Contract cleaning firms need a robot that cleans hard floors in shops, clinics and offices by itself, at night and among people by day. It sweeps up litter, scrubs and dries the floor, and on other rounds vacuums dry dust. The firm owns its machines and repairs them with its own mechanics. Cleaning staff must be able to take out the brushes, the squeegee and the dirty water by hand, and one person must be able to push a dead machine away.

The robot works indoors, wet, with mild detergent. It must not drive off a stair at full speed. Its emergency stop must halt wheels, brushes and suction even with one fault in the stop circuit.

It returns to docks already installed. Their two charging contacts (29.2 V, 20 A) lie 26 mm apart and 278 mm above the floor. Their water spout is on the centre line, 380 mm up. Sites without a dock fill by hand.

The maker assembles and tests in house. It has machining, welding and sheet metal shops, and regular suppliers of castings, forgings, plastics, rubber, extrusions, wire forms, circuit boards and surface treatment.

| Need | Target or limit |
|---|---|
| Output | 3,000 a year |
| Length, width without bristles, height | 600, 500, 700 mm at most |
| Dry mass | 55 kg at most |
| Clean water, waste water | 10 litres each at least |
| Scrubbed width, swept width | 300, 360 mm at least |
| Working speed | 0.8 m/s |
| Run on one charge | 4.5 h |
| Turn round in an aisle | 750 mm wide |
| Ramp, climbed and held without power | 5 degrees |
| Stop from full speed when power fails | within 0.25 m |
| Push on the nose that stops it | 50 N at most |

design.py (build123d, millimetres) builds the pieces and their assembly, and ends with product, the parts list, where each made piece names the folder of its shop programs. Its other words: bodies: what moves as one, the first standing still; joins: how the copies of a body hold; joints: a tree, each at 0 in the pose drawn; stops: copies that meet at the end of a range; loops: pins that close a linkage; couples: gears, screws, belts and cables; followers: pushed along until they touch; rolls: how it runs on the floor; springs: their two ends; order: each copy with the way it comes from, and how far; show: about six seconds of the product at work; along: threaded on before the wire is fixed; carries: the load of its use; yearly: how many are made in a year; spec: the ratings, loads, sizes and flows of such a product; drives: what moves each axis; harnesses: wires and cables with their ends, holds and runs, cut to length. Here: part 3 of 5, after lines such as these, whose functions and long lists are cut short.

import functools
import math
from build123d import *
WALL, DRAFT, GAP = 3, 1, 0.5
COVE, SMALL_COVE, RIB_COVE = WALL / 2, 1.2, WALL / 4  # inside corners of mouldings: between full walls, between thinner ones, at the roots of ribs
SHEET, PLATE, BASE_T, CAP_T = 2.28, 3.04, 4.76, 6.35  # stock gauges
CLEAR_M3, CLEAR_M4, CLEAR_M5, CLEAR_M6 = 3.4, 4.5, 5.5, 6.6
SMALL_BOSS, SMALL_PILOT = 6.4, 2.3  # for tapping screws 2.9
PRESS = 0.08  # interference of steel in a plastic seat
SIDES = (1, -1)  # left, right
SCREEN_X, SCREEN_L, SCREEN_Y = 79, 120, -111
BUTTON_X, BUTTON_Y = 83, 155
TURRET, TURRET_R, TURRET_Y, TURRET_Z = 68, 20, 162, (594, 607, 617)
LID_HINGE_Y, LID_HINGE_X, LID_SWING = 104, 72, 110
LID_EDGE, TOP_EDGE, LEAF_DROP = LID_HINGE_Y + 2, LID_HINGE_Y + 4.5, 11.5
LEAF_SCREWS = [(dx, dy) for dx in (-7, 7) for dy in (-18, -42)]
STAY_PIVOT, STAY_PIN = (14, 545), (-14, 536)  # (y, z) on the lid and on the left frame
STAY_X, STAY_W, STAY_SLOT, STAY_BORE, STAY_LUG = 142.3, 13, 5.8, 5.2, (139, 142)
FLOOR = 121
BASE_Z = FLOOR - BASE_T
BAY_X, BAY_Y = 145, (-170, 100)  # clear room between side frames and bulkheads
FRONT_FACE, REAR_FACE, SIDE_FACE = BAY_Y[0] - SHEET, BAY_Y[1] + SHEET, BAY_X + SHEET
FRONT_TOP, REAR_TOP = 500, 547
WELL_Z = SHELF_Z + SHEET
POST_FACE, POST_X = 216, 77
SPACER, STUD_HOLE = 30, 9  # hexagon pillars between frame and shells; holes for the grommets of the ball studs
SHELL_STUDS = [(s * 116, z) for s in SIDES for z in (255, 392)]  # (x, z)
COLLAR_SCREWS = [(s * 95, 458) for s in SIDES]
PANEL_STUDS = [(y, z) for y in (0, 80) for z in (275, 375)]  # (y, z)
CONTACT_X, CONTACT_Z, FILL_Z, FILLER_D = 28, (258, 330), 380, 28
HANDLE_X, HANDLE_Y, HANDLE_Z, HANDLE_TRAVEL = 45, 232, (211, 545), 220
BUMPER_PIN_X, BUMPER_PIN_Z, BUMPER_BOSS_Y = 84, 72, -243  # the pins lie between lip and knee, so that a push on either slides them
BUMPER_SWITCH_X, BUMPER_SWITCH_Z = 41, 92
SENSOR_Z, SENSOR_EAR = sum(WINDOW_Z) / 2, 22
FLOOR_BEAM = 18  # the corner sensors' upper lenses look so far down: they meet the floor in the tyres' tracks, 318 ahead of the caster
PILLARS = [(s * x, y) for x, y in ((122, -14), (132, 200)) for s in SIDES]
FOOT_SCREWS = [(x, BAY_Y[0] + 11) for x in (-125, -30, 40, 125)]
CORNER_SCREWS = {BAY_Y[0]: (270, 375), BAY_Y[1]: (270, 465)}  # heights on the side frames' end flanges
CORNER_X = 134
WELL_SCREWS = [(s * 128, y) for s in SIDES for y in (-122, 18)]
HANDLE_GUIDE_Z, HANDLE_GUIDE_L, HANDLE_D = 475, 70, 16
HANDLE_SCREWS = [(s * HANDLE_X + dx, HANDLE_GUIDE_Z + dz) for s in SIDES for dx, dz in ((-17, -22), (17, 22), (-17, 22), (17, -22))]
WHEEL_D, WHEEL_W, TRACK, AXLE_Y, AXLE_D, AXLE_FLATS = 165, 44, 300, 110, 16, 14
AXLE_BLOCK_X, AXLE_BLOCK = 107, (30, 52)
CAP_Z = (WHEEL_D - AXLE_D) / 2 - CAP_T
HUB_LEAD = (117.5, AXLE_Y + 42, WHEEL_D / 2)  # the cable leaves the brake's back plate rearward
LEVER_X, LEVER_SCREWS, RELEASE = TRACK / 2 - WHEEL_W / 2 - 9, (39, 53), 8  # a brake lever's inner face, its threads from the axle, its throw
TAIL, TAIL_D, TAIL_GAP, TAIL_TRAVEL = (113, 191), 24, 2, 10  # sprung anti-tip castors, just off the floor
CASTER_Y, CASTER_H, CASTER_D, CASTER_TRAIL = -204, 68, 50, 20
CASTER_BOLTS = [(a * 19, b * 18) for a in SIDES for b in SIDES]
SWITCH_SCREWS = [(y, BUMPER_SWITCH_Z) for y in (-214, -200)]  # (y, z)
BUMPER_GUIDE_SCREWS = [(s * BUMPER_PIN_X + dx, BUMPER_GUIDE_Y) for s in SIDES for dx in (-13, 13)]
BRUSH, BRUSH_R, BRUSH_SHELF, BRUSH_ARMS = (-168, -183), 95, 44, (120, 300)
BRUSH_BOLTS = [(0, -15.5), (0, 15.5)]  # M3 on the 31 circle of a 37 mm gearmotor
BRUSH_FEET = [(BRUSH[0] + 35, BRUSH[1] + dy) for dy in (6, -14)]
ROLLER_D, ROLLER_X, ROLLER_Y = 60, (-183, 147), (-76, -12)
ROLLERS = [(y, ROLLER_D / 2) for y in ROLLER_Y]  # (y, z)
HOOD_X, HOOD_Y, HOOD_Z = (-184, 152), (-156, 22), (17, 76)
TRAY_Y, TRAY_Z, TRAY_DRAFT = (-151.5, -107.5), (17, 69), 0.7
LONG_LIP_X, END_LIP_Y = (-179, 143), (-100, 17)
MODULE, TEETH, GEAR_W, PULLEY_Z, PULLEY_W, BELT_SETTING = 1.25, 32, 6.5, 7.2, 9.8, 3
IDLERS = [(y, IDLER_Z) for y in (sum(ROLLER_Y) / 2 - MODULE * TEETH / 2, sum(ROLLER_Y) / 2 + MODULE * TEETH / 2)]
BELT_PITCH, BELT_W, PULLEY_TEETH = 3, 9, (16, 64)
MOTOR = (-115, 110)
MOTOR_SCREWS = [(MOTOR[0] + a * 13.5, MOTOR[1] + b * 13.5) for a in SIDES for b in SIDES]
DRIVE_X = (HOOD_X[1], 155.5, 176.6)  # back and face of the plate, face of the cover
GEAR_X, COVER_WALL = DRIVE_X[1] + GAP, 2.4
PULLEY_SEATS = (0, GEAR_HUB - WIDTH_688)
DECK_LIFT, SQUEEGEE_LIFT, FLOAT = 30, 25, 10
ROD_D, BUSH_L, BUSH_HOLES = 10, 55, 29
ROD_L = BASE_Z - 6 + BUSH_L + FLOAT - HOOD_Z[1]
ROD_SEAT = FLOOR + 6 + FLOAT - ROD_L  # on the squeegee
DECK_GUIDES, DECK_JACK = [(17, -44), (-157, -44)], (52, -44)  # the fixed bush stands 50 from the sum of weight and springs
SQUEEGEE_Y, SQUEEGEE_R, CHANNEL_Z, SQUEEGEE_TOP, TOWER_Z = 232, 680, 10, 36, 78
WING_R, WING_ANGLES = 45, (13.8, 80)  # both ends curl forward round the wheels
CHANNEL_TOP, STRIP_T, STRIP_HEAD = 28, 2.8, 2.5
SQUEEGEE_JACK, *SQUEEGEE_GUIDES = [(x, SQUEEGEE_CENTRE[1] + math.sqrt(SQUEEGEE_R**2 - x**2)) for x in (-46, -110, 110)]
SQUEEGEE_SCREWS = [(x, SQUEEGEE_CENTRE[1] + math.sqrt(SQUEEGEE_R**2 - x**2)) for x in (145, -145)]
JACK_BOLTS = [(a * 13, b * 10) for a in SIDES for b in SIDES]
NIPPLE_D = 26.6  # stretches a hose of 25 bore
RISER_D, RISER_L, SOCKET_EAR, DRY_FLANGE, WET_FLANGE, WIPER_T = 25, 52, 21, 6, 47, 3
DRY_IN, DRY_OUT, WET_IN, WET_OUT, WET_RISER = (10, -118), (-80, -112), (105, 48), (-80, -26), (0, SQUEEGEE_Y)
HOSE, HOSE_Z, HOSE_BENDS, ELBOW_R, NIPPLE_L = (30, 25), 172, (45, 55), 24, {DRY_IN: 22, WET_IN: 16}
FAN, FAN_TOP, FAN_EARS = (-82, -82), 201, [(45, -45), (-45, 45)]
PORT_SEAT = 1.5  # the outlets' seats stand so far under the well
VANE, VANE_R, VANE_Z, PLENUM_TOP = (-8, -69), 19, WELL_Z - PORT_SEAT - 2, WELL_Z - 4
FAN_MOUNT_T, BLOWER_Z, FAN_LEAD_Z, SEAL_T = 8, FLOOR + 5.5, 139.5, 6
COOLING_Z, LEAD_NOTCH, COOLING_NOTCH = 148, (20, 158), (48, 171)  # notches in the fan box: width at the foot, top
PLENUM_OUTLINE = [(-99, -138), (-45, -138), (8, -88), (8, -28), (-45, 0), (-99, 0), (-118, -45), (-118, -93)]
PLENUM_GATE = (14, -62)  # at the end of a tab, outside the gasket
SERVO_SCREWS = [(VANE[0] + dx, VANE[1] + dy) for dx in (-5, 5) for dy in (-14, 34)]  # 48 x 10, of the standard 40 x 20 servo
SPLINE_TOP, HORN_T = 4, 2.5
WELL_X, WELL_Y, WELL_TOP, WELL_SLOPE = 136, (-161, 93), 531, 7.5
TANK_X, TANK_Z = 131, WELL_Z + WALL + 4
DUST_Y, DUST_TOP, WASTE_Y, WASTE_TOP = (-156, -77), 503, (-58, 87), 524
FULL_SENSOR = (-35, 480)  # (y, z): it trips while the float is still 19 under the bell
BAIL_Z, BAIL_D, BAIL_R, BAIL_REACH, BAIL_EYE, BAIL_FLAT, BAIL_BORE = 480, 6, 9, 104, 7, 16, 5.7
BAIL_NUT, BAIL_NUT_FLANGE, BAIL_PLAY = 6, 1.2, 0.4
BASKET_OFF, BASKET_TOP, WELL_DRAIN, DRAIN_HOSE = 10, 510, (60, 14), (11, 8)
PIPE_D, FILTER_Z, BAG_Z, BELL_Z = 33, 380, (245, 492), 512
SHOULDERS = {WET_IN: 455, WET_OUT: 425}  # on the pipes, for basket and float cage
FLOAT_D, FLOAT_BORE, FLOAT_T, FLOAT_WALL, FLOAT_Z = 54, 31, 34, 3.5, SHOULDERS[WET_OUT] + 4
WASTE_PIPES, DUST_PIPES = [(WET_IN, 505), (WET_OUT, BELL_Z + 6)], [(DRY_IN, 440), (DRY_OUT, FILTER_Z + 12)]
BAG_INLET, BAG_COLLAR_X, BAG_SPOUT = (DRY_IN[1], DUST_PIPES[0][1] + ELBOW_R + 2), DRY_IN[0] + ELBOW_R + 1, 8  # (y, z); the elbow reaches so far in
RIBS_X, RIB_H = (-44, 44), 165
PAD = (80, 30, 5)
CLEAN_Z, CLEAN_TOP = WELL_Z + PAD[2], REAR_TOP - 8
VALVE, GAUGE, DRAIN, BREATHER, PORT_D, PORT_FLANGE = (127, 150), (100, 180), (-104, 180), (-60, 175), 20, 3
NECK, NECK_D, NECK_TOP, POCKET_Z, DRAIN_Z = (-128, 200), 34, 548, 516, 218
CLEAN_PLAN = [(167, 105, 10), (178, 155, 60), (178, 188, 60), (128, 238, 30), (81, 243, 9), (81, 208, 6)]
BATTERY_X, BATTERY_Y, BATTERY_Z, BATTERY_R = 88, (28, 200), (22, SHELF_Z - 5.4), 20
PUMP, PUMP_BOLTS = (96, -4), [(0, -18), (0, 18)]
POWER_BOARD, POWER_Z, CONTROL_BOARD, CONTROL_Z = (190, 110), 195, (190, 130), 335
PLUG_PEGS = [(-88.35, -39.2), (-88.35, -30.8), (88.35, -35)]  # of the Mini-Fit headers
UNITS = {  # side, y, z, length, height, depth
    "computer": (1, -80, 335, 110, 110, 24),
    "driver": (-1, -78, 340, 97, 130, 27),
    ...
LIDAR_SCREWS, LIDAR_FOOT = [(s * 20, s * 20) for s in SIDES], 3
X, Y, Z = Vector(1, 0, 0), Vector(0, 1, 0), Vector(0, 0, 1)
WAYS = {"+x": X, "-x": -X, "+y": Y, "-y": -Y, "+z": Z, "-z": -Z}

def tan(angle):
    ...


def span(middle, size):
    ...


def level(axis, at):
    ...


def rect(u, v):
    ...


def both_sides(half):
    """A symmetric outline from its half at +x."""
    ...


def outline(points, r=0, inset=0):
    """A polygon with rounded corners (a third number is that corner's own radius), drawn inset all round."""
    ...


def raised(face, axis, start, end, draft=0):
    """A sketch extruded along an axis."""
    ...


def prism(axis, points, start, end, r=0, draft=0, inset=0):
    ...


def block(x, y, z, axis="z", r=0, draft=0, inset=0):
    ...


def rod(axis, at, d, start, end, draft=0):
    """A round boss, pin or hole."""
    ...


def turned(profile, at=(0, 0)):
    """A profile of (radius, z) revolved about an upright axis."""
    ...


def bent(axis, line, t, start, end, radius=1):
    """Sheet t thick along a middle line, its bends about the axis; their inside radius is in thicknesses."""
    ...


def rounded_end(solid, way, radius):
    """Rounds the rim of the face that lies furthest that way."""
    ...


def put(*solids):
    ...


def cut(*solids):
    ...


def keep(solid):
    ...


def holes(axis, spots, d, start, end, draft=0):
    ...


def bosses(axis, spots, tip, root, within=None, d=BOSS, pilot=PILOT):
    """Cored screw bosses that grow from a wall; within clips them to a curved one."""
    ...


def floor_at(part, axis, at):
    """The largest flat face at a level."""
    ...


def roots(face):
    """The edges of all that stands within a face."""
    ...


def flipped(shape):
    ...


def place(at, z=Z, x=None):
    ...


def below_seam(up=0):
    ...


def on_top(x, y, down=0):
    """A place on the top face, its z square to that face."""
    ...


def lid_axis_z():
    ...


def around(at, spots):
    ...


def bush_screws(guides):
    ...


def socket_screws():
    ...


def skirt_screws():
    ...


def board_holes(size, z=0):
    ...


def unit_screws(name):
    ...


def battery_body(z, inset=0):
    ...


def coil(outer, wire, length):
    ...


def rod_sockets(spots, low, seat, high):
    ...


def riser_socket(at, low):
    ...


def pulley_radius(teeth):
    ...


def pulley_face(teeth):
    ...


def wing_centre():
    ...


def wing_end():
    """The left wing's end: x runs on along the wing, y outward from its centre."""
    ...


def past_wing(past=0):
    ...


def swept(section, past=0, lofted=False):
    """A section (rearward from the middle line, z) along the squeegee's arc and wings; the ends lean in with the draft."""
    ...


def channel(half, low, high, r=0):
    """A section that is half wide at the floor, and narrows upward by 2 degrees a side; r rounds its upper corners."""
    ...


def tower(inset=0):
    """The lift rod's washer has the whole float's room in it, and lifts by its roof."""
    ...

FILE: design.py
def make_squeegee_shell():
    top = SQUEEGEE_TOP
    with BuildPart() as p:
        add(swept(channel(17.5, 14, top), WALL))
        put(tower())
        cut(swept(channel(14.5, 13, top - WALL, SMALL_COVE), 0.3, lofted=True), tower(WALL))
        rod_sockets(SQUEEGEE_GUIDES, top, ROD_SEAT, FLOOR + 6 - BUSH_L - SQUEEGEE_LIFT)
        riser_socket(WET_RISER, top)
        fillet(roots(floor_at(p.part, Axis.Z, top)), RIB_COVE)
        holes("z", [SQUEEGEE_JACK], 8.6, TOWER_Z, TOWER_Z + WALL)
        holes("z", SQUEEGEE_SCREWS, CLEAR_M3, top - WALL, top)
    return p.part


def make_squeegee_body():
    """The suction channel. Both strips hang on it by their heads; without its thumb screws it drops out of the raised shell, and slides out behind."""
    seat = SQUEEGEE_TOP - WALL
    with BuildPart() as p:
        add(swept(channel(11.5, CHANNEL_Z, CHANNEL_TOP)))
        room = swept(channel(9, 4, 25.5, SMALL_COVE), -2.5, lofted=True)
        cut(room.fillet(RIB_COVE, [edge for face in room.faces().sort_by(Axis.Y)[:2] for edge in face.edges().sort_by(Axis.Z)[1:]]))
        bosses("z", SQUEEGEE_SCREWS, seat, CHANNEL_TOP, d=8, pilot=3.9)
        fillet(roots(floor_at(p.part, Axis.Z, CHANNEL_TOP)), SMALL_COVE)
        end = wing_end() * block((-2.6, -0.3), span(WING_R, 21.6), (CHANNEL_Z, 4), draft=DRAFT)
        put(end, flipped(end))
        put(block(span(0, 32), span(SQUEEGEE_Y, 20), (CHANNEL_TOP, seat), "z", 8, DRAFT))
        cut(block(span(0, 27), span(SQUEEGEE_Y, 15.4), (24, seat), "z", 5.5, DRAFT))
        holes("z", SQUEEGEE_SCREWS, 3.4, CHANNEL_TOP, CHANNEL_TOP - 1)
    return p.part


def strip(side):
    """It lies free in a slot of 3, and the vacuum draws it onto the channel. A gap in its head, round the channel's port, sets it lengthwise."""
    top = SQUEEGEE_TOP - WALL
    section = [(0, 0), (STRIP_T, 0), (STRIP_T, top - SMALL_COVE), (STRIP_T - SMALL_COVE, top), (-STRIP_HEAD, top), (-STRIP_HEAD, CHANNEL_TOP), (0, CHANNEL_TOP)]
    return swept([(side * (11.5 + u - z * tan(2)), z) for u, z in section]) - block(span(0, 33), span(SQUEEGEE_Y, 21.6), (CHANNEL_TOP - 1, top + 1))


def before_strip(side):
    """All that lies ahead of a strip's middle, with the last 0.5 of its ends."""
    ahead = swept([(side * 13, -30), (side * 13, 0), (side * 12, 30), (side * 12, 70), (-40, 70), (-40, -30)])
    x, y, _ = wing_centre()
    return [ahead, past_wing(-0.5), flipped(past_wing(-0.5)), prism("z", both_sides([(x + 12, 100), (x + 12, y + 12), (50, y + 32)]), -30, 70)]


def make_front_strip():
    with BuildPart() as p:
        add(strip(-1))
        cut(*[block(span(x, 5), (150, 260), (-1, 4)) for x in range(-150, 151, 50)])  # notches let the water in
    return p.part


def make_rear_strip():
    with BuildPart() as p:
        add(strip(1))
    return p.part


# =============================== air and water ===============================


def fan_cup(inset=0):
    return rounded_end(rod("z", FAN, 112 - 2 * inset, FLOOR - bool(inset), FAN_TOP - inset, DRAFT), Z, COVE + WALL - inset)


def notch_outline(notch):
    width, top = notch
    return both_sides([(width / 2, FLOOR), (width / 2 - (top - FLOOR) * tan(3), top)])


def fan_notches():
    """For the blower's lead, and for its cooling hose."""
    x, y = FAN
    return [Pos(0, y - 15) * prism("x", notch_outline(LEAD_NOTCH), x - 90, x - 40), Pos(x, 0) * prism("y", notch_outline(COOLING_NOTCH), y - 90, y - 40)]


def make_fan_box():
    with BuildPart() as p:
        add(fan_cup())
        with BuildSketch(Plane.XY.offset(FLOOR)):
            with Locations(FAN):
                SlotCenterToCenter(math.dist(*FAN_EARS), 20, rotation=-45)
        extrude(amount=WALL)
        cut(fan_cup(WALL), *fan_notches())
        holes("z", [FAN], 40.3, 190, 210)
        holes("z", around(FAN, FAN_EARS), CLEAR_M4, 115, 130)
    return p.part


def notch_seal(notch, z, bore):
    """Foam, squeezed by a quarter into a notch of the fan box round what passes at z."""
    with BuildPart() as p:
        extrude(outline([(u, v - z) for u, v in notch_outline(notch)], 1, -3), 8, Z)
        holes("z", [(0, 0)], bore, 0, 8)
    return p.part


def make_cable_seal():
    return notch_seal(LEAD_NOTCH, FAN_LEAD_Z, 4.5)


def make_hose_seal():
    return notch_seal(COOLING_NOTCH, COOLING_Z, HOSE[0] - 1)


def make_fan_mount():
    return coil(76, 16, FAN_MOUNT_T)


def plenum_body(inset=0):
    return rounded_end(prism("z", PLENUM_OUTLINE, PLENUM_TOP + bool(inset), FAN_TOP + inset, 14, DRAFT, inset), -Z, COVE + WALL - inset)


def make_plenum():
    with BuildPart() as p:
        add(plenum_body())
        put(block((0, PLENUM_GATE[0]), span(PLENUM_GATE[1], 12), (PLENUM_TOP, PLENUM_TOP - WALL), r=1, draft=DRAFT))
        cut(plenum_body(WALL))
        put(rod("z", FAN, 40, FAN_TOP, FAN_TOP - 2.8))
        holes("z", [FAN], 35, FAN_TOP + WALL, FAN_TOP - WALL, DRAFT)
        holes("z", [VANE], 11.2, FAN_TOP, FAN_TOP + WALL)
        bosses("z", SERVO_SCREWS, FAN_TOP - 10, FAN_TOP, d=SMALL_BOSS, pilot=SMALL_PILOT)
    return p.part


def make_plenum_gasket():
    with BuildPart() as p:
        extrude(outline(PLENUM_OUTLINE, 14, -3) - outline(PLENUM_OUTLINE, 14, 5.5), SEAL_T, Z)
    return p.part


def spline_face(play=0):
    """The standard servo's 25 teeth."""
    return outline([tuple(Vector(2.95 - k % 2 * 0.25 + play, 0).rotate(Axis.Z, k * 7.2))[:2] for k in range(50)])


def make_vane():
    """Shuts the outlet of the tank that isn't in use; its foot bears the vacuum on the plenum's floor."""
    reach, foot, seat = math.dist(VANE, DRY_OUT), FAN_TOP - VANE_Z, FAN_TOP + SPLINE_TOP - VANE_Z
    with BuildPart() as p:
        with BuildSketch():
            with Locations((reach / 2, 0)):
                SlotCenterToCenter(reach, 14)
            with Locations((reach, 0)):
                Circle(VANE_R)
        extrude(amount=-2.6)
        put(rod("z", (0, 0), 11.2, -2.6, foot, 0.6), block((4.4, reach), span(0, 2.2), (-2.6, -11), draft=DRAFT))
        put(block((reach + 11.4, reach + 14), span(0, 12), (-2.6, FAN_TOP + WALL - VANE_Z), r=1, draft=DRAFT))
        fillet(roots(floor_at(p.part, Axis.Z, -2.6)), RIB_COVE)
        cut(raised(spline_face(0.01), "z", foot, seat))
        holes("z", [(0, 0)], 6.6, 0, seat + HORN_T, 0.6)
        holes("z", [(0, 0)], 3.2, seat, seat + HORN_T)
    return p.part


def make_vane_pad():
    """Closed-cell foam with a sliding skin, squeezed by a third on an outlet's raised seat (25 kPa, 10 N); between the seats it runs free."""
    with BuildPart() as p:
        Cylinder(VANE_R, 3, align=(Align.CENTER, Align.CENTER, Align.MIN))
    return p.part


def well_body(inset=0):
    """The cove round its floor stops short of the screws' heads."""
    body = block((-WELL_X, WELL_X), WELL_Y, (WELL_Z + 330, WELL_Z + inset), "z", 28, DRAFT, inset - 330 * tan(DRAFT))
    return rounded_end(body, -Z, SMALL_COVE + WALL - inset)


def above_well():
    """Over the sloping rim, which is cut down at the back for the bail."""
    slope = prism("x", [(y, WELL_TOP + y * tan(WELL_SLOPE)) for y in (-300, 300)] + [(300, 700), (-300, 700)], -300, 300)
    return slope + prism("y", both_sides([(12, BAIL_Z - 11), (BAIL_REACH + 4, WASTE_TOP), (BAIL_REACH + 9, 570)]), WELL_Y[1] - 10, WELL_Y[1] + 60)


def make_tank_well():
    floor = WELL_Z + WALL
    with BuildPart() as p:
        add(well_body())
        cut(well_body(WALL), above_well())
        put(*[block((-110, 110), span(y, 2.4), (floor, TANK_Z), r=1, draft=DRAFT) for y in (-146, -84, -52, 78)])  # the tanks stand on these
        for at, length in NIPPLE_L.items():
            put(rod("z", at, NIPPLE_D, WELL_Z, WELL_Z - length, 0.5))
            holes("z", [at], NIPPLE_D - 4.2, floor, WELL_Z - length, 0.5)
        fillet(roots(floor_at(p.part, Axis.Z, WELL_Z)), RIB_COVE)
        put(*[rod("z", at, 40, WELL_Z, WELL_Z - PORT_SEAT, 60) for at in (DRY_OUT, WET_OUT)])  # the vane's pad rides up their flanks
        holes("z", [DRY_OUT, WET_OUT], 28, floor, WELL_Z - PORT_SEAT, -12)
        bosses("z", [DRY_IN, DRY_OUT, WET_IN, WET_OUT], floor + 3, floor, d=31.8, pilot=28.2)  # spigots inside the port seals
        put(*[rod("z", at, 16.5, floor, floor + 3, DRAFT) for at in PILLARS[:2]])  # domes over the pillars' screws
        fillet(roots(floor_at(p.part, Axis.Z, floor)), RIB_COVE)
        holes("z", PILLARS[:2], 11.5, WELL_Z, floor + 0.8, DRAFT)
        holes("z", WELL_SCREWS, CLEAR_M4, WELL_Z, floor)
        put(rod("z", WELL_DRAIN, DRAIN_HOSE[1] + 0.8, WELL_Z, WELL_Z - 14, 0.6))  # what is spilt in the well runs down a hose to the floor
        holes("z", [WELL_DRAIN], DRAIN_HOSE[1] - 2.2, floor, WELL_Z - 14, 0.6)
    return p.part


def make_port_seal():
    """Closed-cell EPDM foam, 25 kPa at a third: the tank's weight and the vacuum draw it down."""
    return coil(48, 8, SEAL_T)


def tank_outline(y, top, inset=0):
    return outline(rect((-TANK_X, TANK_X), y), 24, inset - (top - TANK_Z) * tan(DRAFT))


def tank_body(y, top, inset=0):
    return raised(tank_outline(y, top, inset), "z", top, TANK_Z + inset, DRAFT)


def standpipe(at, top, inset=0):
    """Those of the waste tank have a shoulder for basket or float."""
    pipe = rod("z", at, PIPE_D - 2 * inset, TANK_Z, top, 0.55)
    return pipe + rod("z", at, PIPE_D + 4 - 2 * inset, TANK_Z, SHOULDERS[at] - inset, 0.55) if at in SHOULDERS else pipe


def pipe_d(z):
    return PIPE_D - 2 * (z - TANK_Z) * tan(0.55)


def rib_section(at, height=RIB_H):
    return [(at + u, z) for u, z in both_sides([(2.25, TANK_Z), (2.25 - height * tan(0.51), TANK_Z + height)])]


def tank(y, top, pipes, webs, brace):
    """Ribs at webs run right across, and prop the long walls against the vacuum; the brace keeps them from buckling."""
    with BuildPart() as p:
        add(tank_body(y, top))
        fillet(p.edges().group_by(Axis.Z)[0], 5)
        room = tank_body(y, top, WALL)
        ribs = [prism("y", rib_section(x), y[0] - 9, y[1] + 9) for x in RIBS_X]
        core = raised(tank_outline(y, top, 8), "z", top, TANK_Z, DRAFT)
        cut(room.fillet(2, room.edges().group_by(Axis.Z)[0]) - [rib if x in webs else Compound((rib - core).solids()) for x, rib in zip(RIBS_X, ribs)])
        put(brace, *[standpipe(at, z) for at, z in pipes])
        cut(*[standpipe(at, z, 2.3) for at, z in pipes])
    return p.part.clean()


def bail_ends():
    """y of the bail's eyes, outside the waste tank, beside the flanges of its rivet nuts."""
    lean = (BAIL_Z + 4 - TANK_Z) * tan(DRAFT) + BAIL_NUT_FLANGE + BAIL_PLAY
    return WASTE_Y[0] - lean, WASTE_Y[1] + lean


def make_waste_tank(drilled=True):
    with BuildPart() as p:
        add(tank(WASTE_Y, WASTE_TOP, WASTE_PIPES, RIBS_X, prism("x", rib_section(sum(WASTE_Y) / 2), *RIBS_X)))
        if drilled:
            holes("y", [(0, BAIL_Z)], BAIL_NUT, WASTE_Y[0] - 9, WASTE_Y[1] + 9)
    return p.part


def make_bail():
    """It lies on the cover; swung up, it lifts the shut tank like a pail. Both ends are pressed flat and drilled."""
    front, rear = bail_ends()
    near, far, thick, wide = front - BAIL_D / 2, rear + BAIL_D / 2, 0.4 * BAIL_D, 1.96 * BAIL_D
    flat = BAIL_FLAT - BAIL_EYE
    neck = flat + 1.2 * BAIL_D
    with BuildPart() as p:
        with BuildLine() as path:
            FilletPolyline((neck, near), (BAIL_REACH, near), (BAIL_REACH, far), (neck, far), radius=BAIL_R)
        with BuildSketch(Plane((neck, near, 0), z_dir=X)):
            Circle(BAIL_D / 2)
        sweep(path=path.wire())
        for end, way in ((front, -1), (rear, 1)):
            eye = outline(rect(span(end + way * thick / 2, thick), span(0, wide)), thick / 2 - 0.05)
            shank = outline(rect(span(end + way * BAIL_D / 2, BAIL_D - 0.1), span(0, BAIL_D - 0.1)), BAIL_D / 2 - 0.1)
            put(raised(eye, "x", -BAIL_EYE, flat))
            loft([level("x", flat) * eye, level("x", neck) * shank], ruled=True)
        holes("y", [(0, 0)], BAIL_BORE, near, far)
    return p.part


def make_dust_tank():
    return tank(DUST_Y, DUST_TOP, DUST_PIPES, RIBS_X[:1], prism("x", rib_section(DRY_OUT[1], FILTER_Z - TANK_Z - 2), DRY_OUT[0], RIBS_X[0]))


def tank_cover(y, top):
    low = top + 2
    put(raised(tank_outline(y, top, -GAP), "z", low, low + WALL, DRAFT))
    put(raised(tank_outline(y, top, 3.3), "z", low, low - 9, 2) - raised(tank_outline(y, top, 5.4), "z", low - 9, low, DRAFT))
    put(block((-15, 65), span(y[1] - 24, 2.6), (low + WALL, low + 14), r=1, draft=DRAFT))  # finger grip


def make_waste_cover():
    with BuildPart() as p:
        tank_cover(WASTE_Y, WASTE_TOP)
        put(*[block(span(x, 2.2), (WASTE_Y[0] - GAP, WASTE_Y[1] + GAP), (WASTE_TOP + 2, WASTE_TOP - 18), draft=DRAFT) for x in RIBS_X])
        bosses("z", [WET_OUT], BELL_Z, WASTE_TOP + 2, d=48, pilot=43.5)  # the bell that the float shuts
    return p.part


def make_dust_cover():
    with BuildPart() as p:
        tank_cover(DUST_Y, DUST_TOP)
        holes("z", [DRY_OUT], 66, DUST_TOP, DUST_TOP + 6)
    return p.part


def tank_gasket(y, top):
    with BuildPart() as p:
        extrude(tank_outline(y, top, -GAP) - tank_outline(y, top, 3.2), 3, Z)
    return p.part


def make_waste_gasket():
    return tank_gasket(WASTE_Y, WASTE_TOP)


def make_dust_gasket():
    return tank_gasket(DUST_Y, DUST_TOP)


def make_filter_cover():
    with BuildPart() as p:
        add(turned([(0, -8), (32.6, -8), (32.8, 0), (37, 0), (37, 2), (31, 2), (30.8, -6), (0, -6)]))
        put(block((-24, 24), span(0, 2.4), (-6, 2), r=1, draft=DRAFT))
    return p.part


def basket_body(inset=0):
    """Set off from the pipe, which stands near the tank's wall."""
    return rod("z", (-BASKET_OFF, 0), 66 - 2 * inset, inset, BASKET_TOP - SHOULDERS[WET_IN] + inset, -1.5)


def make_strainer_basket():
    """On the inlet pipe's shoulder, it catches what spills over the pipe's mouth."""
    bore = pipe_d(SHOULDERS[WET_IN]) + 0.6
    with BuildPart() as p:
        add(basket_body())
        cut(basket_body(1.8))
        put(rod("z", (0, 0), bore + 3.6, 0, 20, DRAFT))
        holes("z", [(0, 0)], bore, 0, 20, 0.55)
        with BuildSketch():
            with Locations((-BASKET_OFF, 0)), PolarLocations(23, 15, 75, 225):
                SlotOverall(12, 2)
        extrude(amount=1.8, mode=Mode.SUBTRACT)
    return p.part


def float_ring(inset, z):
    """The float's ring, drafted from its rim down."""
    return rod("z", (0, 0), FLOAT_D - 2 * inset, *z, 0.55) - rod("z", (0, 0), FLOAT_BORE + 2 * inset, *z, -0.55)


def make_overflow_float():
    """A sealed hollow ring of 32 g with its cap: it floats 13 high, and it takes 200 Pa to lift it off the cage's floor."""
    rim = FLOAT_T - FLOAT_WALL
    with BuildPart() as p:
        add(float_ring(0, (rim, 0)))
        cut(float_ring(FLOAT_WALL, (rim, FLOAT_WALL)))
    return p.part


def make_float_cap():
    """Welded on; its flat face shuts on bell and seat."""
    with BuildPart() as p:
        add(float_ring(0, (0, FLOAT_WALL)))
        put(float_ring(FLOAT_WALL + 0.05, (0, -0.8)))
    return p.part


def flap_room():
    """Inside the inlet flap's collar and under its disc; the pipe's mouth lies at z = 0."""
    bore = pipe_d(WASTE_PIPES[0][1]) / 2 - 0.2
    return turned([(0, -12), (bore, -12), (bore, -2), (bore - 0.4, 0), (0, 0)])


def make_inlet_flap():
    """Stretched on the inlet pipe. The suction lifts its disc; water that slops over it presses it shut."""
    d = pipe_d(WASTE_PIPES[0][1])
    with BuildPart() as p:
        add(rod("z", (0, 0), d + 4, -12, -2, DRAFT))
        put(block((d / 2, d / 2 + 1.4), span(0, 7), (-2, 0)), block((0, d / 2 + 1.4), span(0, 7), (0, 1.2)))  # hinge
        put(rod("z", (0, 0), d - 1.2, 0, 1.2))
        cut(flap_room())
    return p.part.clean()


def make_float_seat():
    """Stretched on the outlet pipe level with the bell: it shuts the float's bore, and keeps the float on."""
    return coil(36, 4.5, 6)


def clean_body(inset=0):
    with BuildPart() as p:
        add(prism("z", both_sides(CLEAN_PLAN), CLEAN_Z + inset, 600, inset=inset))
        keep(below_seam(5 - inset))
        fillet([e for e in p.edges() if abs((e % 0.5).Z) < 0.9], 7 - inset)
        hump = block((-112, 112), (120, 195), (450, CLEAN_TOP - inset), "z", 36, 0, inset)
        add(hump.fillet(7 - inset, hump.edges().group_by(Axis.Z)[-1]))
        shoulder = next(face for face in p.faces() if face.inner_wires())
        fillet(shoulder.inner_wires()[0].edges(), 6 + inset)
        add(turned([(0, 480), (NECK_D / 2 - inset, 480), (NECK_D / 2 - inset, NECK_TOP - inset, 6 - inset), (0, NECK_TOP - inset)], NECK))
        root = min((wire for face in p.faces() for wire in face.inner_wires()), key=lambda wire: wire.length)
        fillet(root.edges(), 3 + inset)
    return p.part


def clean_ports():
    """Outlet, level sensor, the dock's filler, breather and drain; z points outward."""
    valve, gauge, drain = (place((*at, CLEAN_Z), -Z, X) for at in (VALVE, GAUGE, DRAIN))
    return [valve, gauge, place((0, CLEAN_PLAN[-1][1], FILL_Z), Y, X), place((*BREATHER, CLEAN_TOP), Z, X), drain]


def make_clean_tank():
    with BuildPart() as p:
        add(clean_body())
        cut(clean_body(WALL))
        cut(*[at * rod("z", (0, 0), PORT_D, 1, -5) for at in clean_ports()])
        holes("z", [NECK], NECK_D - 8, NECK_TOP, NECK_TOP - 10)
    return p.part


def make_neck_seal():
    """A collar stretched over the filler neck: what is spilt in the pocket runs off outside."""
    return coil(NECK_D + 8, 4.6, PAD[2])


def make_filler_seal():
    """Stretched over the dock's coupling, it shuts the hole in the rear shell."""
    return coil(FILLER_D + 12, 6.4, PAD[2])


def board(size, pegs=()):
    with BuildPart() as p:
        with BuildSketch():
            Rectangle(*size)
            with Locations(board_holes(size)):
                Circle(1.6, mode=Mode.SUBTRACT)
            for at in pegs:
                with Locations(at):
                    Circle(1.5, mode=Mode.SUBTRACT)
        extrude(amount=1.6)
    return p.part


def make_power_board():
    return board(POWER_BOARD, PLUG_PEGS)


def make_control_board():
    return board(CONTROL_BOARD)


# =============================== bought parts ===============================


def button_screw(d, length):
    """ISO 7380"""
    head, high = {3: (5.7, 1.65), 4: (7.6, 2.2), 5: (9.5, 2.75), 6: (10.5, 3.3)}[d]
    with BuildPart() as p:
        add(turned([(0, -length), (d / 2 - 0.4, -length), (d / 2, 0.4 - length), (d / 2, 0), (head / 2, 0), (head / 2, high * 0.15), (head * 0.44, high * 0.42), (head * 0.22, high), (0, high)]))
        with BuildSketch(Plane.XY.offset(high)):
            RegularPolygon(d * 0.3, 6, major_radius=False)
        extrude(amount=-high * 0.6, mode=Mode.SUBTRACT)
    return p.part


def tapping_screw(d, length):
    head, high = 1.9 * d, 0.83 * d
    return turned([(0, -length), (0.1 * d, -length), (d / 2, 0.8 * d - length), (d / 2, 0), (head / 2, 0), (head / 2, high * 0.58), (head / 3, high), (0, high)])


def stepped(*steps):
    """A round part from (diameter, from z, to z)."""
    with BuildPart() as p:
        for d, low, high in steps:
            add(rod("z", (0, 0), d, low, high))
    return p.part


def shoulder_screw():
    """DIN 923 M4"""
    return stepped((4, -6, 0), (5.5, 0, 3.2), (8.5, 3.2, 5.5))


def make_bail_nut():
    """Closed at its end."""
    return stepped((9, -BAIL_NUT_FLANGE, 0), (BAIL_NUT + PRESS, -12, -BAIL_NUT_FLANGE)) - stepped((4, -9, 0))


def dowel(d, length):
    return turned([(0, 0), (d * 0.4, 0), (d / 2, d / 10), (d / 2, length - d / 10), (d * 0.4, length), (0, length)])


def spring_pin(d, length):
    """ISO 8750, as fitted; free, it is 0.15 to 0.4 over d."""
    return turned([(d / 4, 0), (d * 0.42, 0), (d / 2 + 0.03, 1), (d / 2 + 0.03, length - 1), (d * 0.42, length), (d / 4, length)])


def clinch_nut(d, shank, body):
    return turned([(d / 2, -0.9), (shank / 2, -0.9), (shank / 2, 0), (body / 2, 0), (body / 2, 2), (d / 2, 2)])


def insert(d, length):
    return turned([(d / 2, 0), (d / 2, -length), (d / 2 + 0.5, -length), (d / 2 + 0.5, 0)])


def bearing_ring(radius, play, split=6.25, width=7):
    low, high = span(width / 2, 1.4 - 2 * play)
    race = [(split, 0), (split, low), (split - 0.5, low), (split - 0.5, high), (split, high), (split, width)]
    return turned([(radius, width), (radius, 0), *[(r + play, z) for r, z in race]])


def make_tank_boss():
    return stepped((28, 0, PORT_FLANGE), (PORT_D, -7, 0)) - stepped((16, -7, PORT_FLANGE))


def make_shell_spacer():
    with BuildPart() as p:
        with BuildSketch():
            RegularPolygon(3.5, 6, major_radius=False)
        extrude(amount=SPACER)
        put(rod("z", (0, 0), 4.2, 0, -8.5))
        holes("z", [(0, 0)], 4, SPACER, SPACER - 10)
    return p.part


def make_ball_stud(length=SPACER):
    shoulder, neck = length - 1.5, length + SHEET + 1.5
    with BuildPart() as p:
        with BuildSketch():
            RegularPolygon(4, 6, major_radius=False)
        extrude(amount=shoulder)
        put(rod("z", (0, 0), 4.2, 0, -8.5))
        put(turned([(0, shoulder), (2.75, shoulder), (2.75, neck), (3.5, neck + 1), (3.5, neck + 2), (2, neck + 4), (0, neck + 4)]))
    return p.part


def make_hub_stator():
    """The brake lies inside; its back plate carries the cable gland and the release lever."""
    face, back = -WHEEL_W / 2, -WHEEL_W / 2 - 6
    with BuildPart() as p:
        add(stepped((110, -16, 16), (24, face, -16), (66, back, face)))
        put(rod("z", (0, 0), AXLE_D, back, back - AXLE_BLOCK[0]) & block((-9, 9), span(0, AXLE_FLATS), (-70, 0)))
        put(block(span(0, 13), (AXLE_Y - HUB_LEAD[1], -29), span(HUB_LEAD[0] - TRACK / 2, 9), r=2))
    return p.part


def make_brake_lever():
    """Turned about the axle, its cam lifts the brake's armature, and stays in a notch."""
    face = LEVER_X - TRACK / 2
    with BuildPart() as p:
        add(block(span(0, 8), (29, 58), (face, face + 3), r=2))
        holes("z", [(0, y) for y in LEVER_SCREWS], 3, face, face + 3)
    return p.part


def make_tail_castor():
    return stepped((TAIL_D, 22, CAP_Z)) - [stepped((20.1, 22, 40 + TAIL_TRAVEL)), stepped((6, CAP_Z - 12, CAP_Z))]


def make_tail_ball():
    return turned([(0, TAIL_GAP + 5), (8, TAIL_GAP + 5), (10, TAIL_GAP + 9), (10, 40), (0, 40)]) + Pos(0, 0, TAIL_GAP + 8) * Solid.make_sphere(8)


def make_hub_wheel():
    radius, half = WHEEL_D / 2, WHEEL_W / 2
    tread = [(radius - deep, z + dz) for z in (-8, 0, 8) for deep, dz in ((0, -1.2), (2, -1), (2, 1), (0, 1.2))]
    return turned([(12.05, -half + 1), (60, -half + 1), (62, -half), (radius, -half, 7), *tread, (radius, half, 7), (62, half), (60, half - 1), (0, half - 1), (0, 16.1), (55.5, 16.1), (55.5, -16.1), (12.05, -16.1)])


def make_caster_plate():
    with BuildPart() as p:
        add(block((-25, 25), (-24, 24), (CASTER_H - 2.5, CASTER_H), r=5))
        put(rod("z", (0, 0), 32, CASTER_H - 2.5, CASTER_H - 8))
        holes("z", CASTER_BOLTS, CLEAR_M5, 60, 70)
    return p.part


def make_caster_fork():
    with BuildPart() as p:
        add(rod("z", (0, 0), 36, CASTER_H - 8, CASTER_H - 14))
        for s in SIDES:
            put(prism("x", [(-10, 56), (12, 56), (CASTER_TRAIL + 10, 18, 6), (CASTER_TRAIL - 8, 18, 6)], s * 11.2, s * 13.7))
        put(rod("x", (CASTER_TRAIL, CASTER_D / 2), 6, -14, 14))
    return p.part


def make_caster_wheel():
    return turned([(3.05, -11), (CASTER_D / 2, -11, 4), (CASTER_D / 2, 11, 4), (3.05, 11)])


def make_linear_bush(floats=False):
    """LMH10L sizes; the flange's free face lies at z = 0. The floating one takes up the scatter and swelling of the rods' pitch."""
    with BuildPart() as p:
        add(rod("z", (0, 0), 40, 0, 6) & block((-20, 20), span(0, 25), (0, 6)))
        put(rod("z", (0, 0), 19, 6, BUSH_L))
        holes("z", [(0, 0)], ROD_D + 0.06, 0, BUSH_L)
        if floats:
            cut(block(span(0, ROD_D + 2.4), span(0, ROD_D + 0.1), (0, BUSH_L), r=ROD_D / 2))
        holes("z", [(s * BUSH_HOLES / 2, 0) for s in SIDES], CLEAR_M4, 0, 6)
    return p.part


def make_lift_case():
    with BuildPart() as p:
        add(block((-18, 18), (-16, 16), (0, 86), r=5))
        holes("z", [(0, 0)], 8.1, 0, 83)
        holes("z", JACK_BOLTS, 3, 0, 8)
    return p.part


def make_lift_rod():
    return stepped((8, 0, 100)) - rod("z", (0, 0), 5, 0, 14)


def make_roller_motor():
    with BuildPart() as p:
        add(stepped((57, -80, 0), (22, 0, 2)))
        holes("z", [(0, 0)], 6.1, -20, 2)
        holes("z", [(y - MOTOR[0], z - MOTOR[1]) for y, z in MOTOR_SCREWS], 4, 0, -8)
    return p.part


def make_motor_pulley():
    with BuildPart() as p:
        extrude(Plane.XY.offset(PULLEY_Z) * pulley_face(PULLEY_TEETH[0]), PULLEY_W, Z)
        put(stepped((18, 1, PULLEY_Z)), stepped((18, PULLEY_Z + PULLEY_W, PULLEY_Z + PULLEY_W + 0.8)))
        holes("z", [(0, 0)], 6, 0, 20)
        holes("y", [(0, 4.5)], 3, 0, 10)
    return p.part


def make_belt():
    a, b = Vector(MOTOR), Vector(IDLERS[0])
    loops = []
    for thick in (1.2, 0.02):
        ra, rb = (pulley_radius(teeth) + thick for teeth in PULLEY_TEETH)
        along = (b - a).normalized()
        up, down = (along.rotate(Axis.Z, s * math.degrees(math.acos((ra - rb) / (b - a).length))) for s in SIDES)
        arcs = [Edge.make_three_point_arc(a + up * ra, a - along * ra, a + down * ra), Edge.make_three_point_arc(b + up * rb, b + along * rb, b + down * rb)]
        loops.append(Wire(arcs + [Edge.make_line(a + n * ra, b + n * rb) for n in (up, down)]))
    return raised(Face(loops[0], loops[1:]), "x", *span(GEAR_X + PULLEY_Z + PULLEY_W / 2, BELT_W))


def make_roller_brush():
    length = ROLLER_X[1] - ROLLER_X[0]
    with BuildPart() as p:
        with BuildSketch():
            Circle(20)
            with PolarLocations(25, 16):
                Rectangle(12, 5)
            Circle(ROLLER_D / 2, mode=Mode.INTERSECT)
        extrude(amount=length)
        cut(stepped((30, 0, 12)), stepped((30, length - 15.5, length), (12.2, length - 31, length - 14)))
        cut(block((-13, 13), span(0, 4.5), (length - 28, length - 14)))
        put(stepped((7.96, 3, 11.1), (11, 11.1, 12)))
    return p.part


def make_brush_motor():
    with BuildPart() as p:
        add(stepped((12, -4, 0), (37, 0, 26), (33, 26, 64)))
        holes("z", [(0, 0)], 6.1, -4, 10)
        holes("z", BRUSH_BOLTS, 3, 0, 6)
    return p.part


def make_brush_keeper():
    return stepped((12, 14, 15))


def make_side_brush():
    with BuildPart() as p:
        add(turned([(0, 8), (22, 8), (23, 16), (12, 20), (11, 29), (0, 29)]))
        with BuildSketch(Plane.XY.offset(15)):
            RegularPolygon(7.1, 6, major_radius=False)
        extrude(amount=15, mode=Mode.SUBTRACT)
        cut(make_brush_keeper())
        tuft = prism("y", [(20, 8.5), (52, 0), (BRUSH_R, 0), (BRUSH_R, 1.6), (52, 1.8), (20, 10.6)], -1.2, 1.2)
        put(*[tuft.rotate(Axis.Z, arm + fan) for arm in BRUSH_ARMS for fan in (-12, -4, 4, 12)])
    return p.part


def make_blower():
    """A bypass blower. A fan of its own draws dry air in at the side spigot, from ahead of the front bulkhead, and blows it out through the foot."""
    with BuildPart() as p:
        add(turned([(0, 0), (8, 0), (8, 6), (19, 6), (19, 0), (40, 0), (40, 38), (42, 40), (42, 66, 3), (17, 66), (17, 62), (38, 62), (38, 48), (3.05, 48), (3.05, 30), (0, 30)]))
        cut(*[block((30, 50), (-7, 7), (50, 58)).rotate(Axis.Z, a) for a in range(0, 360, 45)])
        intake = (0, COOLING_Z - BLOWER_Z)
        put(rod("y", intake, NIPPLE_D, -30, -52))
        holes("y", [intake], HOSE[1] - 2, -52, -10)
        cut(turned([(8, 5), (19, 5), (19, 26), (8, 26)]))  # the air's way past the windings
    return p.part


def make_impeller():
    with BuildPart() as p:
        add(stepped((6, 30.1, 49), (72, 49, 51)))
        put(*[block((10, 34), (6, 7), (51, 61)).rotate(Axis.Z, a) for a in range(0, 360, 40)])
    return p.part


def make_vane_servo():
    with BuildPart() as p:
        add(block((-10, 10), (-10, 30), (-38, -1), r=2))
        put(block((-9, 9), (-18, 38), (-12.5, -10), r=2))
        holes("z", [(x - VANE[0], y - VANE[1]) for x, y in SERVO_SCREWS], CLEAR_M3, -13, -9)
        holes("z", [(0, 0)], 6, -10, 0)
    return p.part


def make_servo_spline():
    with BuildPart() as p:
        extrude(spline_face(), SPLINE_TOP, Z)
        put(stepped((5.96, -10, 0)))
        holes("z", [(0, 0)], 3, SPLINE_TOP, SPLINE_TOP - 7)
    return p.part


def make_dry_hose():
    low, high = FLOOR - DRY_FLANGE + 52, WELL_Z - 2
    ribs = [(15.5 - k % 2 * 1.5, low + 18 + k * 2.5) for k in range(11)]
    return turned([(12.5, low), (15.5, low), *ribs, (15.5, high), (12.5, high)], DRY_IN)


def hose(path):
    with BuildPart() as p:
        with BuildSketch(Plane(path @ 0, z_dir=path % 0)):
            Circle(HOSE[0] / 2)
            Circle(HOSE[1] / 2, mode=Mode.SUBTRACT)
        sweep(path=path)
    return p.part


def make_wet_hose():
    (x, y), middle = WET_IN, (WET_IN[1] + SQUEEGEE_Y) / 2
    with BuildLine() as path:
        FilletPolyline((x, y, WELL_Z - 1), (x, y, HOSE_Z), (x, middle, HOSE_Z), radius=HOSE_BENDS[0])
        FilletPolyline((x, middle, HOSE_Z), (x, SQUEEGEE_Y, HOSE_Z), (ELBOW_R + 4, SQUEEGEE_Y, HOSE_Z), radius=HOSE_BENDS[1])
    return hose(path.wire())


def make_hose_elbow():
    mouth = (SQUEEGEE_Y, HOSE_Z)
    with BuildLine() as path:
        FilletPolyline((*WET_RISER, FLOOR + 6), (0, *mouth), (ELBOW_R + 4, *mouth), radius=ELBOW_R)
    return hose(path.wire()) + (rod("x", mouth, HOSE[0] + 4, ELBOW_R + 1, ELBOW_R + 22) - rod("x", mouth, HOSE[0] - 0.4, ELBOW_R, ELBOW_R + 22))

def make_hose_clip():
    with BuildPart() as p:
        add(coil(HOSE[0] + 1.2, 0.8, 8))
        put(*[block((HOSE[0] / 2 - 0.4, HOSE[0] / 2 + 5), span(y, 0.8), (0, 8)) for y in (-4, 4)])
    return p.part


def make_battery():
    with BuildPart() as p:
        add(battery_body(BATTERY_Z))
        fillet(p.edges().filter_by(Plane.XY), 4)
    return p.part


def make_pump():
    with BuildPart() as p:
        add(block((-16, 16), (-29, 0), (0, 32), r=3))
        put(block((-10, 10), (0, 24), (0, 8)), rod("y", (0, 16), 27, 0, 30))
        put(*[rod("z", at, 4.6, 32, 42) for at in ((-8, -22), (8, -7))])
        holes("z", PUMP_BOLTS, 3, 0, 7)
    return p.part


def make_water_valve():
    with BuildPart() as p:
        add(stepped((16, -9, 0), (22, 0, 7)))
        put(block((-13, 13), (-14, 14), (7, 47), r=3), rod("y", (0, 39), 4.6, 14, 24))
    return p.part


def make_drain_elbow():
    drop = CLEAN_Z - PORT_FLANGE - DRAIN_Z
    with BuildPart() as p:
        add(stepped((16, -9, 0), (22, 0, 7), (18, 7, drop + 9)))
        put(rod("y", (0, drop), 17, 0, -26))
        holes("z", [(0, 0)], 9, -9, drop + 4.5)
        holes("y", [(0, drop)], 8.5, 0, -12)
        holes("y", [(0, drop)], 12, -12, -26)
    return p.part


def make_drain_cock():
    with BuildPart() as p:
        add(stepped((12.04, 0, 48), (20, 48, 72), (12, 72, 77)))
        put(block(span(0, 20), (9, 14), (64, 70), r=1))
        holes("z", [(0, 0)], 8.5, 0, 60)
        holes("z", [(0, 0)], 8.5, 70, 77)
    return p.part


def make_mist_screen():
    """It stands on the pipe's shoulder and holds the whole float, so the mesh's pressure drop can't lift that."""
    foot = SHOULDERS[WET_OUT]
    bore, floor, top = pipe_d(foot) / 2 - 0.04, FLOAT_Z - foot, WASTE_TOP + 1.5 - foot
    return turned([(bore, 0), (30.5, 0), (30.5, top), (29.5, top), (29.5, floor - 2), (bore + 4, floor - 2), (bore + 4, floor), (bore, floor)])


def make_filler_cap():
    grip = NECK_D / 2 - 0.3
    with BuildPart() as p:
        add(turned([(0, 0), (grip, 0), (grip, -16), (grip + 3, -16), (grip + 3, 3, 2), (0, 3)]))
        put(block(span(0, 26), span(0, 3), (3, 11), "y", 1.4))
    return p.part


def make_dust_bag():
    """It lies round the standpipe, shut below. Its collar, 37 under the tank's rim, has a tab, and a flap that the elbow holds open and that falls shut without it."""
    (low, top), (y, z), x = BAG_Z, BAG_INLET, BAG_COLLAR_X
    plan = [(-40, -147, 14), (-16, -147, 4), (-16, -97, 16), (x, -97, 3), (x, -147, 3), (126, -147), (126, -86), (-40, -86)]
    with BuildPart() as p:
        add(prism("z", plan, low, top, 18))
        cut(prism("z", plan, low + 1, top - 1, 18, 0, 1))
        put(block((x, x + 3), span(y, 36), (z - 22, top + 9), "x", 3))
        put(block((x + 2, x + 34), span(y, 32), (z + HOSE[0] / 2, z + HOSE[0] / 2 + 0.6)))
        holes("x", [BAG_INLET], HOSE[0] - 0.6, x - 1, x + 3)
    return p.part


def make_bag_elbow():
    """It plugs onto the standpipe's top, and comes out with the bag."""
    (at, top), mouth = DUST_PIPES[0], BAG_COLLAR_X + BAG_SPOUT - 0.5
    with BuildLine() as path:
        FilletPolyline((*at, top), (at[0], *BAG_INLET), (mouth, *BAG_INLET), radius=ELBOW_R)
    return hose(path.wire()) + (rod("z", at, HOSE[0] + 4, top - 14, top + 1.5) - rod("z", at, pipe_d(top) - 0.2, top - 14, top + 1.5))


def make_air_filter():
    height = DUST_TOP - 3 - FILTER_Z
    with BuildPart() as p:
        add(prism("z", [tuple(Vector(31 - k % 2 * 8, 0).rotate(Axis.Z, k * 7.5))[:2] for k in range(48)], 6, height - 4))
        put(stepped((63, 0, 6)), stepped((63, height - 4, height)))
        cut(stepped((pipe_d(FILTER_Z), 0, 6), (42, 6, height - 4)))
    return p.part


def side_unit(name):
    """A cased unit on a side frame: z points outward, x along the robot."""
    side, y, z, length, height, depth = UNITS[name]
    with BuildPart() as p:
        add(block(span(0, length), span(0, height), (0, depth), r=4))
        holes("z", [(side * (u - y), v - z) for u, v in unit_screws(name)], 3, 0, 7)
        if "camera" in name:
            holes("z", [(x, 0) for x in (-24, 0, 24)], 10, depth - 1, depth)
        elif name == "speaker":
            cut(rod("z", (0, 0), 34, depth, depth - 4, 70))
        else:
            cut(*[block(span(x, 4), span(0, height), (depth - 4, depth)) for x in range(-36, 37, 8)])
    return p.part


def make_front_camera():
    with BuildPart() as p:
        add(prism("x", [(0, -17), (-24, -17), (-34, 0), (-28, 18), (0, 18)], -45, 45, 1.5))
        cut(place((0, -31, 9), (0, -3, 1), X) * block((-34, 34), (-6, 6), (-0.8, 1), r=5))
        cut(*[place((x, -31, 9), (0, -3, 1), X) * rod("z", (0, 0), 7, -2, 1) for x in (-24, 0, 24)])
        cut(*[place((x, -29, -8.5), (0, -17, -10), X) * rod("z", (0, 0), 9, -1, 1) for x in (-26, 26)])
        holes("y", [(s * 22.5, 0) for s in SIDES], 3, 0, -7)
    return p.part


def make_bumper_sensor():
    with BuildPart() as p:
        add(block((-13, 13), (-4, 10), (-12, 12), "y", 2))
        put(block((-11, 11), (0, 2), (-SENSOR_EAR - 4, -11), "y", 2))
        holes("y", [(dx, -SENSOR_EAR) for dx in (-7, 7)], 3.2, 0, 2)
        holes("y", [(dx, 0) for dx in (-6, 6)], 8, -4, -3)
    return p.part


def make_corner_sensor():
    """The lower lenses look ahead; the upper pair, in the overhanging face, watches the floor for a drop."""
    brow = 12 * tan(FLOOR_BEAM)
    with BuildPart() as p:
        add(prism("x", [(0, -12), (10, -12), (10, 12), (-brow, 12), (0, 0)], -13, 13))
        put(block((-11, 11), (0, 2), (-SENSOR_EAR - 4, -11), "y", 2))
        holes("y", [(dx, -SENSOR_EAR) for dx in (-7, 7)], 3.2, 0, 2)
        holes("y", [(dx, -6) for dx in (-6, 6)], 8, 0, 1)
        cut(*[Pos(dx, -brow / 2, 6) * Rot(FLOOR_BEAM, 0, 0) * rod("y", (0, 0), 8, -1, 1) for dx in (-6, 6)])
    return p.part


def make_cliff_sensor():
    """It hangs under the base plate's edge and looks straight down."""
    with BuildPart() as p:
        add(block(span(0, 20), (-22, -10), (-3, -16), r=2))
        put(block(span(0, 20), (-14, 4.5), (0, -2), r=1.5), block(span(0, 20), (-14, -10), (-2, -3), r=1.5))
        holes("z", [(dx, 0) for dx in (-5.5, 5.5)], CLEAR_M3, -2, 0)
        holes("z", [(dx, -16) for dx in (-4.5, 4.5)], 6, -16, -15)
    return p.part


def make_bumper_switch():
    with BuildPart() as p:
        add(block((-6, 6), (-230, -194), span(BUMPER_SWITCH_Z, 20), "x", 2))
        holes("x", SWITCH_SCREWS, 3.2, -6, 6)
        holes("y", [(0, BUMPER_SWITCH_Z)], 5.1, -230, -218)
    return p.part


def make_lidar():
    high = TURRET_Z[0] - 3 - REAR_TOP - SHEET
    with BuildPart() as p:
        add(block((-27, 27), (-27, 27), (0, LIDAR_FOOT), r=10))  # screwed down from above
        put(stepped((48, LIDAR_FOOT, high)))
        holes("z", LIDAR_SCREWS, CLEAR_M3, 0, LIDAR_FOOT)
        holes("z", [(0, 0)], 12.1, high - 10, high)
    return p.part


def make_lidar_head():
    with BuildPart() as p:
        add(stepped((12, -12.9, -2), (44, -2, 16)))
        holes("y", [(x, 6.5) for x in (-6, 6)], 9, -25, -18)
    return p.part


def make_stop_button():
    return turned([(0, -22), (8, -22), (8, -14), (11, -14), (11, 0), (16, 0), (16, 4, 2.5), (0, 4.5)])


def make_power_button():
    return turned([(0, -22), (8, -22), (8, -14), (11, -14), (11, 0), (14.5, 0), (14, 1.2), (12.5, 1.2), (12.3, 0.5), (0, 0.5)])


def make_screen():
    with BuildPart() as p:
        add(block((-SCREEN_X, SCREEN_X), span(0, SCREEN_L), (-2.3, -0.3), r=4))
        put(block((-SCREEN_X, SCREEN_X), span(0, SCREEN_L), (-2.3, -13), "z", 10, 0, 6))
    return p.part


def hinge_dog(start, angle, radius=3):
    """A sector on the knuckle's face; the leaf's wider one lets it turn 20 degrees past the stay."""
    return Solid.revolve(outline(rect((0, 5), (0, radius))), angle, Axis.X).rotate(Axis.X, start)


def make_hinge_foot():
    low = REAR_TOP - lid_axis_z()
    with BuildPart() as p:
        add(rod("x", (0, 0), 6, -13, 0))
        put(rod("x", (0, 0), 3.5, 0, 13), hinge_dog(-50, 120), block((-13, 0), (-1, 2), (low, 0)), block((-13, 13), (-1, 22), (low, low + 2)))
        holes("z", [(dx, 15) for dx in (-7, 7)], CLEAR_M4, low, 0)
    return p.part


def make_hinge_leaf():
    low = -LEAF_DROP - 2
    with BuildPart() as p:
        add(rod("x", (0, 0), 6, 0, 13))
        put(bent("x", [(-0.5, 0), (-0.5, -6.5), (-6, low + 1.5), (-12, low + 1.5)], 3, 0.2, 12), block((-12, 12), (-47, -10), (low, low + 2)))
        holes("x", [(0, 0)], 3.5, 0, 13)
        cut(hinge_dog(-53, 143 + LID_SWING, 3.05))
        holes("z", LEAF_SCREWS, 3.2, low, low + 2)
    return p.part


def make_main_switch():
    with BuildPart() as p:
        add(block(span(0, 24), span(0, 18), (0, 3), r=2))  # the boot wraps bezel and rocker, and seals on the panel
        put(block(span(0, 19), span(0, 12.7), (-11, 0)), prism("y", [(-9, 3), (9, 3), (8.5, 6, 1), (-8.5, 4)], -6, 6))
        put(*[block(span(x, 0.8), span(0, 4.8), (-17, -11)) for x in (-3.5, 3.5)])
        put(prism("y", both_sides([(9, -10), (10.1, -WALL - 0.1)]), -2, 2))  # its barbs
    return p.part


def grommet(hole, bore, t):
    half = hole / 2
    return turned([(bore / 2, -1.5), (half + 1.5, -1.5), (half + 1.5, 0), (half, 0), (half, t), (half + 1.5, t), (half + 1.5, t + 1.5), (bore / 2, t + 1.5)])


# =============================== where the copies stand ===============================

HERE = [Location()]


def on(way, spots, at):
    """Places on a face, their z pointing that way."""
    return [place(level(way[1], at).from_local_coords(spot[:2]), WAYS[way], Y * WAYS[way].X if way[1] == "x" else X) for spot in spots]


def on_sides(spots, at, out=True):
    return on("+x" if out else "-x", spots, at) + on("-x" if out else "+x", spots, -at)


def gear_places():
    """Front roller, pulley gear, idler and rear roller, each turned to mesh with the one before."""
    centres, turns = [ROLLERS[0], *IDLERS, ROLLERS[1]], [0]
    for a, b in zip(centres, centres[1:]):
        line = math.degrees(math.atan2(b[1] - a[1], b[0] - a[0]))
        turns.append((2 * line + 180 + 180 / TEETH - turns[-1]) % (360 / TEETH))
    return [at * Rot(0, 0, turn) for at, turn in zip(on("+x", centres, GEAR_X), turns)]


def unit_place(name):
    side, y, z = UNITS[name][:3]
    return on("+x" if side > 0 else "-x", [(y, z)], side * SIDE_FACE)


GEARS = gear_places()
BEARING_X = (DRIVE_X[0] - 18, DRIVE_X[1] - 7, HOOD_X[0] + 5)
SPINDLES = [at * Pos(0, 0, BEARING_X[0] - GEAR_X) for at in GEARS[::3]]
BEARINGS = [at for x in BEARING_X for at in on("+x", ROLLERS, x)]
PULLEY_BEARINGS = [GEARS[1] * Pos(0, 0, z) for z in PULLEY_SEATS]
WHEELS = [place((s * TRACK / 2, AXLE_Y, WHEEL_D / 2), X * s, Z * s) for s in SIDES]
AXLES = [Pos(s * AXLE_BLOCK_X, AXLE_Y, WHEEL_D / 2) for s in SIDES]
BRUSH_HUB = Pos(*BRUSH, 15)
STUDS = on("+y", SHELL_STUDS, FRONT_FACE - SPACER) + on_sides(PANEL_STUDS, SIDE_FACE + SPACER, False)
BUTTONS = [on_top(s * BUTTON_X, BUTTON_Y) for s in SIDES]
HINGES = [Pos(s * LID_HINGE_X, LID_HINGE_Y, lid_axis_z()) for s in SIDES]
HANDLES = [(s * HANDLE_X, HANDLE_Y) for s in SIDES]
HANDLE_GUIDES = on("+y", [(x, HANDLE_GUIDE_Z) for x, _ in HANDLES], POST_FACE)
BUMPER_PINS = [(s * BUMPER_PIN_X, BUMPER_PIN_Z) for s in SIDES]
DECK_ENDS = on("+z", DECK_GUIDES, HOOD_Z[1] + ROD_L) + on("-z", [DECK_JACK], HOOD_Z[1] - WALL)
SQUEEGEE_ENDS = on("+z", SQUEEGEE_GUIDES, ROD_SEAT + ROD_L) + on("-z", [SQUEEGEE_JACK], TOWER_Z)
BUSHES = on("+z", DECK_GUIDES, BASE_Z - 6) + on("-z", SQUEEGEE_GUIDES, FLOOR + 6)
VANE_PLACE = place((*VANE, VANE_Z), Z, Vector(DRY_OUT) - Vector(VANE))
HOSE_SOCKETS = [Pos(*DRY_IN, FLOOR - DRY_FLANGE), Pos(*WET_RISER, FLOOR - WET_FLANGE)]
PORTS = [at * Pos(0, 0, PORT_FLANGE) for at in clean_ports()]
FULL_PLACE = place((-WELL_X - (FULL_SENSOR[1] - WELL_Z) * tan(DRAFT), *FULL_SENSOR), (-1, 0, -tan(DRAFT)), Y)
FRINGE_PLACE = Pos(sum(LONG_LIP_X), TRAY_Y[1] - (TRAY_Z[1] - TRAY_Z[0]) * tan(TRAY_DRAFT), TRAY_Z[0]) * Rot(0, 0, 180) * Rot(90 + TRAY_DRAFT, 0, 0)
STAY_PLACE = place((STAY_X, *STAY_PIVOT), X, Vector(0, *STAY_PIN) - Vector(0, *STAY_PIVOT))
TAILS = [(s * TAIL[0], TAIL[1]) for s in SIDES]
WASHER_T = 1.2

SCREWS = {  # what it fastens: piece, places
    "deck bushes": ("Screw M4x10", on("-z", bush_screws(DECK_GUIDES), BASE_Z - 6)),
    "squeegee bushes": ("Screw M4x10", on("+z", bush_screws(SQUEEGEE_GUIDES), FLOOR + 6)),
    "sockets": ("Screw M4x8", on("+z", socket_screws(), FLOOR + WALL)),
    "fan box": ("Screw M4x8", on("+z", around(FAN, FAN_EARS), FLOOR + WALL)),
    "skirts": ("Skirt screw", on("+z", skirt_screws(), FLOOR)),
    "bail": ("Bail screw", on("-y", [(0, BAIL_Z)], bail_ends()[0] + BAIL_PLAY) + on("+y", [(0, BAIL_Z)], bail_ends()[1] - BAIL_PLAY)),
    "stay": ("Stay screw", on("-x", [STAY_PIN], BAY_X)),
    "bumper guides": ("Screw M4x8", on("-z", BUMPER_GUIDE_SCREWS, BASE_Z - WALL)),
    "handle guides": ("Screw M4x8", on("+y", HANDLE_SCREWS, POST_FACE + WALL)),
    "roller motor": ("Screw M4x8", on("+x", MOTOR_SCREWS, DRIVE_X[1])),
    "collar": ("Screw M4x8", on("+y", COLLAR_SCREWS, BAY_Y[0])),
    "bulkhead foot": ("Screw M4x8", on("+z", FOOT_SCREWS, FLOOR + SHEET)),
    "brush bracket": ("Screw M4x8", on("-z", BRUSH_FEET, BASE_Z - SHEET)),
    "front corners": ("Screw M4x8", on("-y", [(s * CORNER_X, z) for s in SIDES for z in CORNER_SCREWS[BAY_Y[0]]], FRONT_FACE)),
    "rear corners": ("Screw M4x8", on("+y", [(s * CORNER_X, z) for s in SIDES for z in CORNER_SCREWS[BAY_Y[1]]], REAR_FACE)),
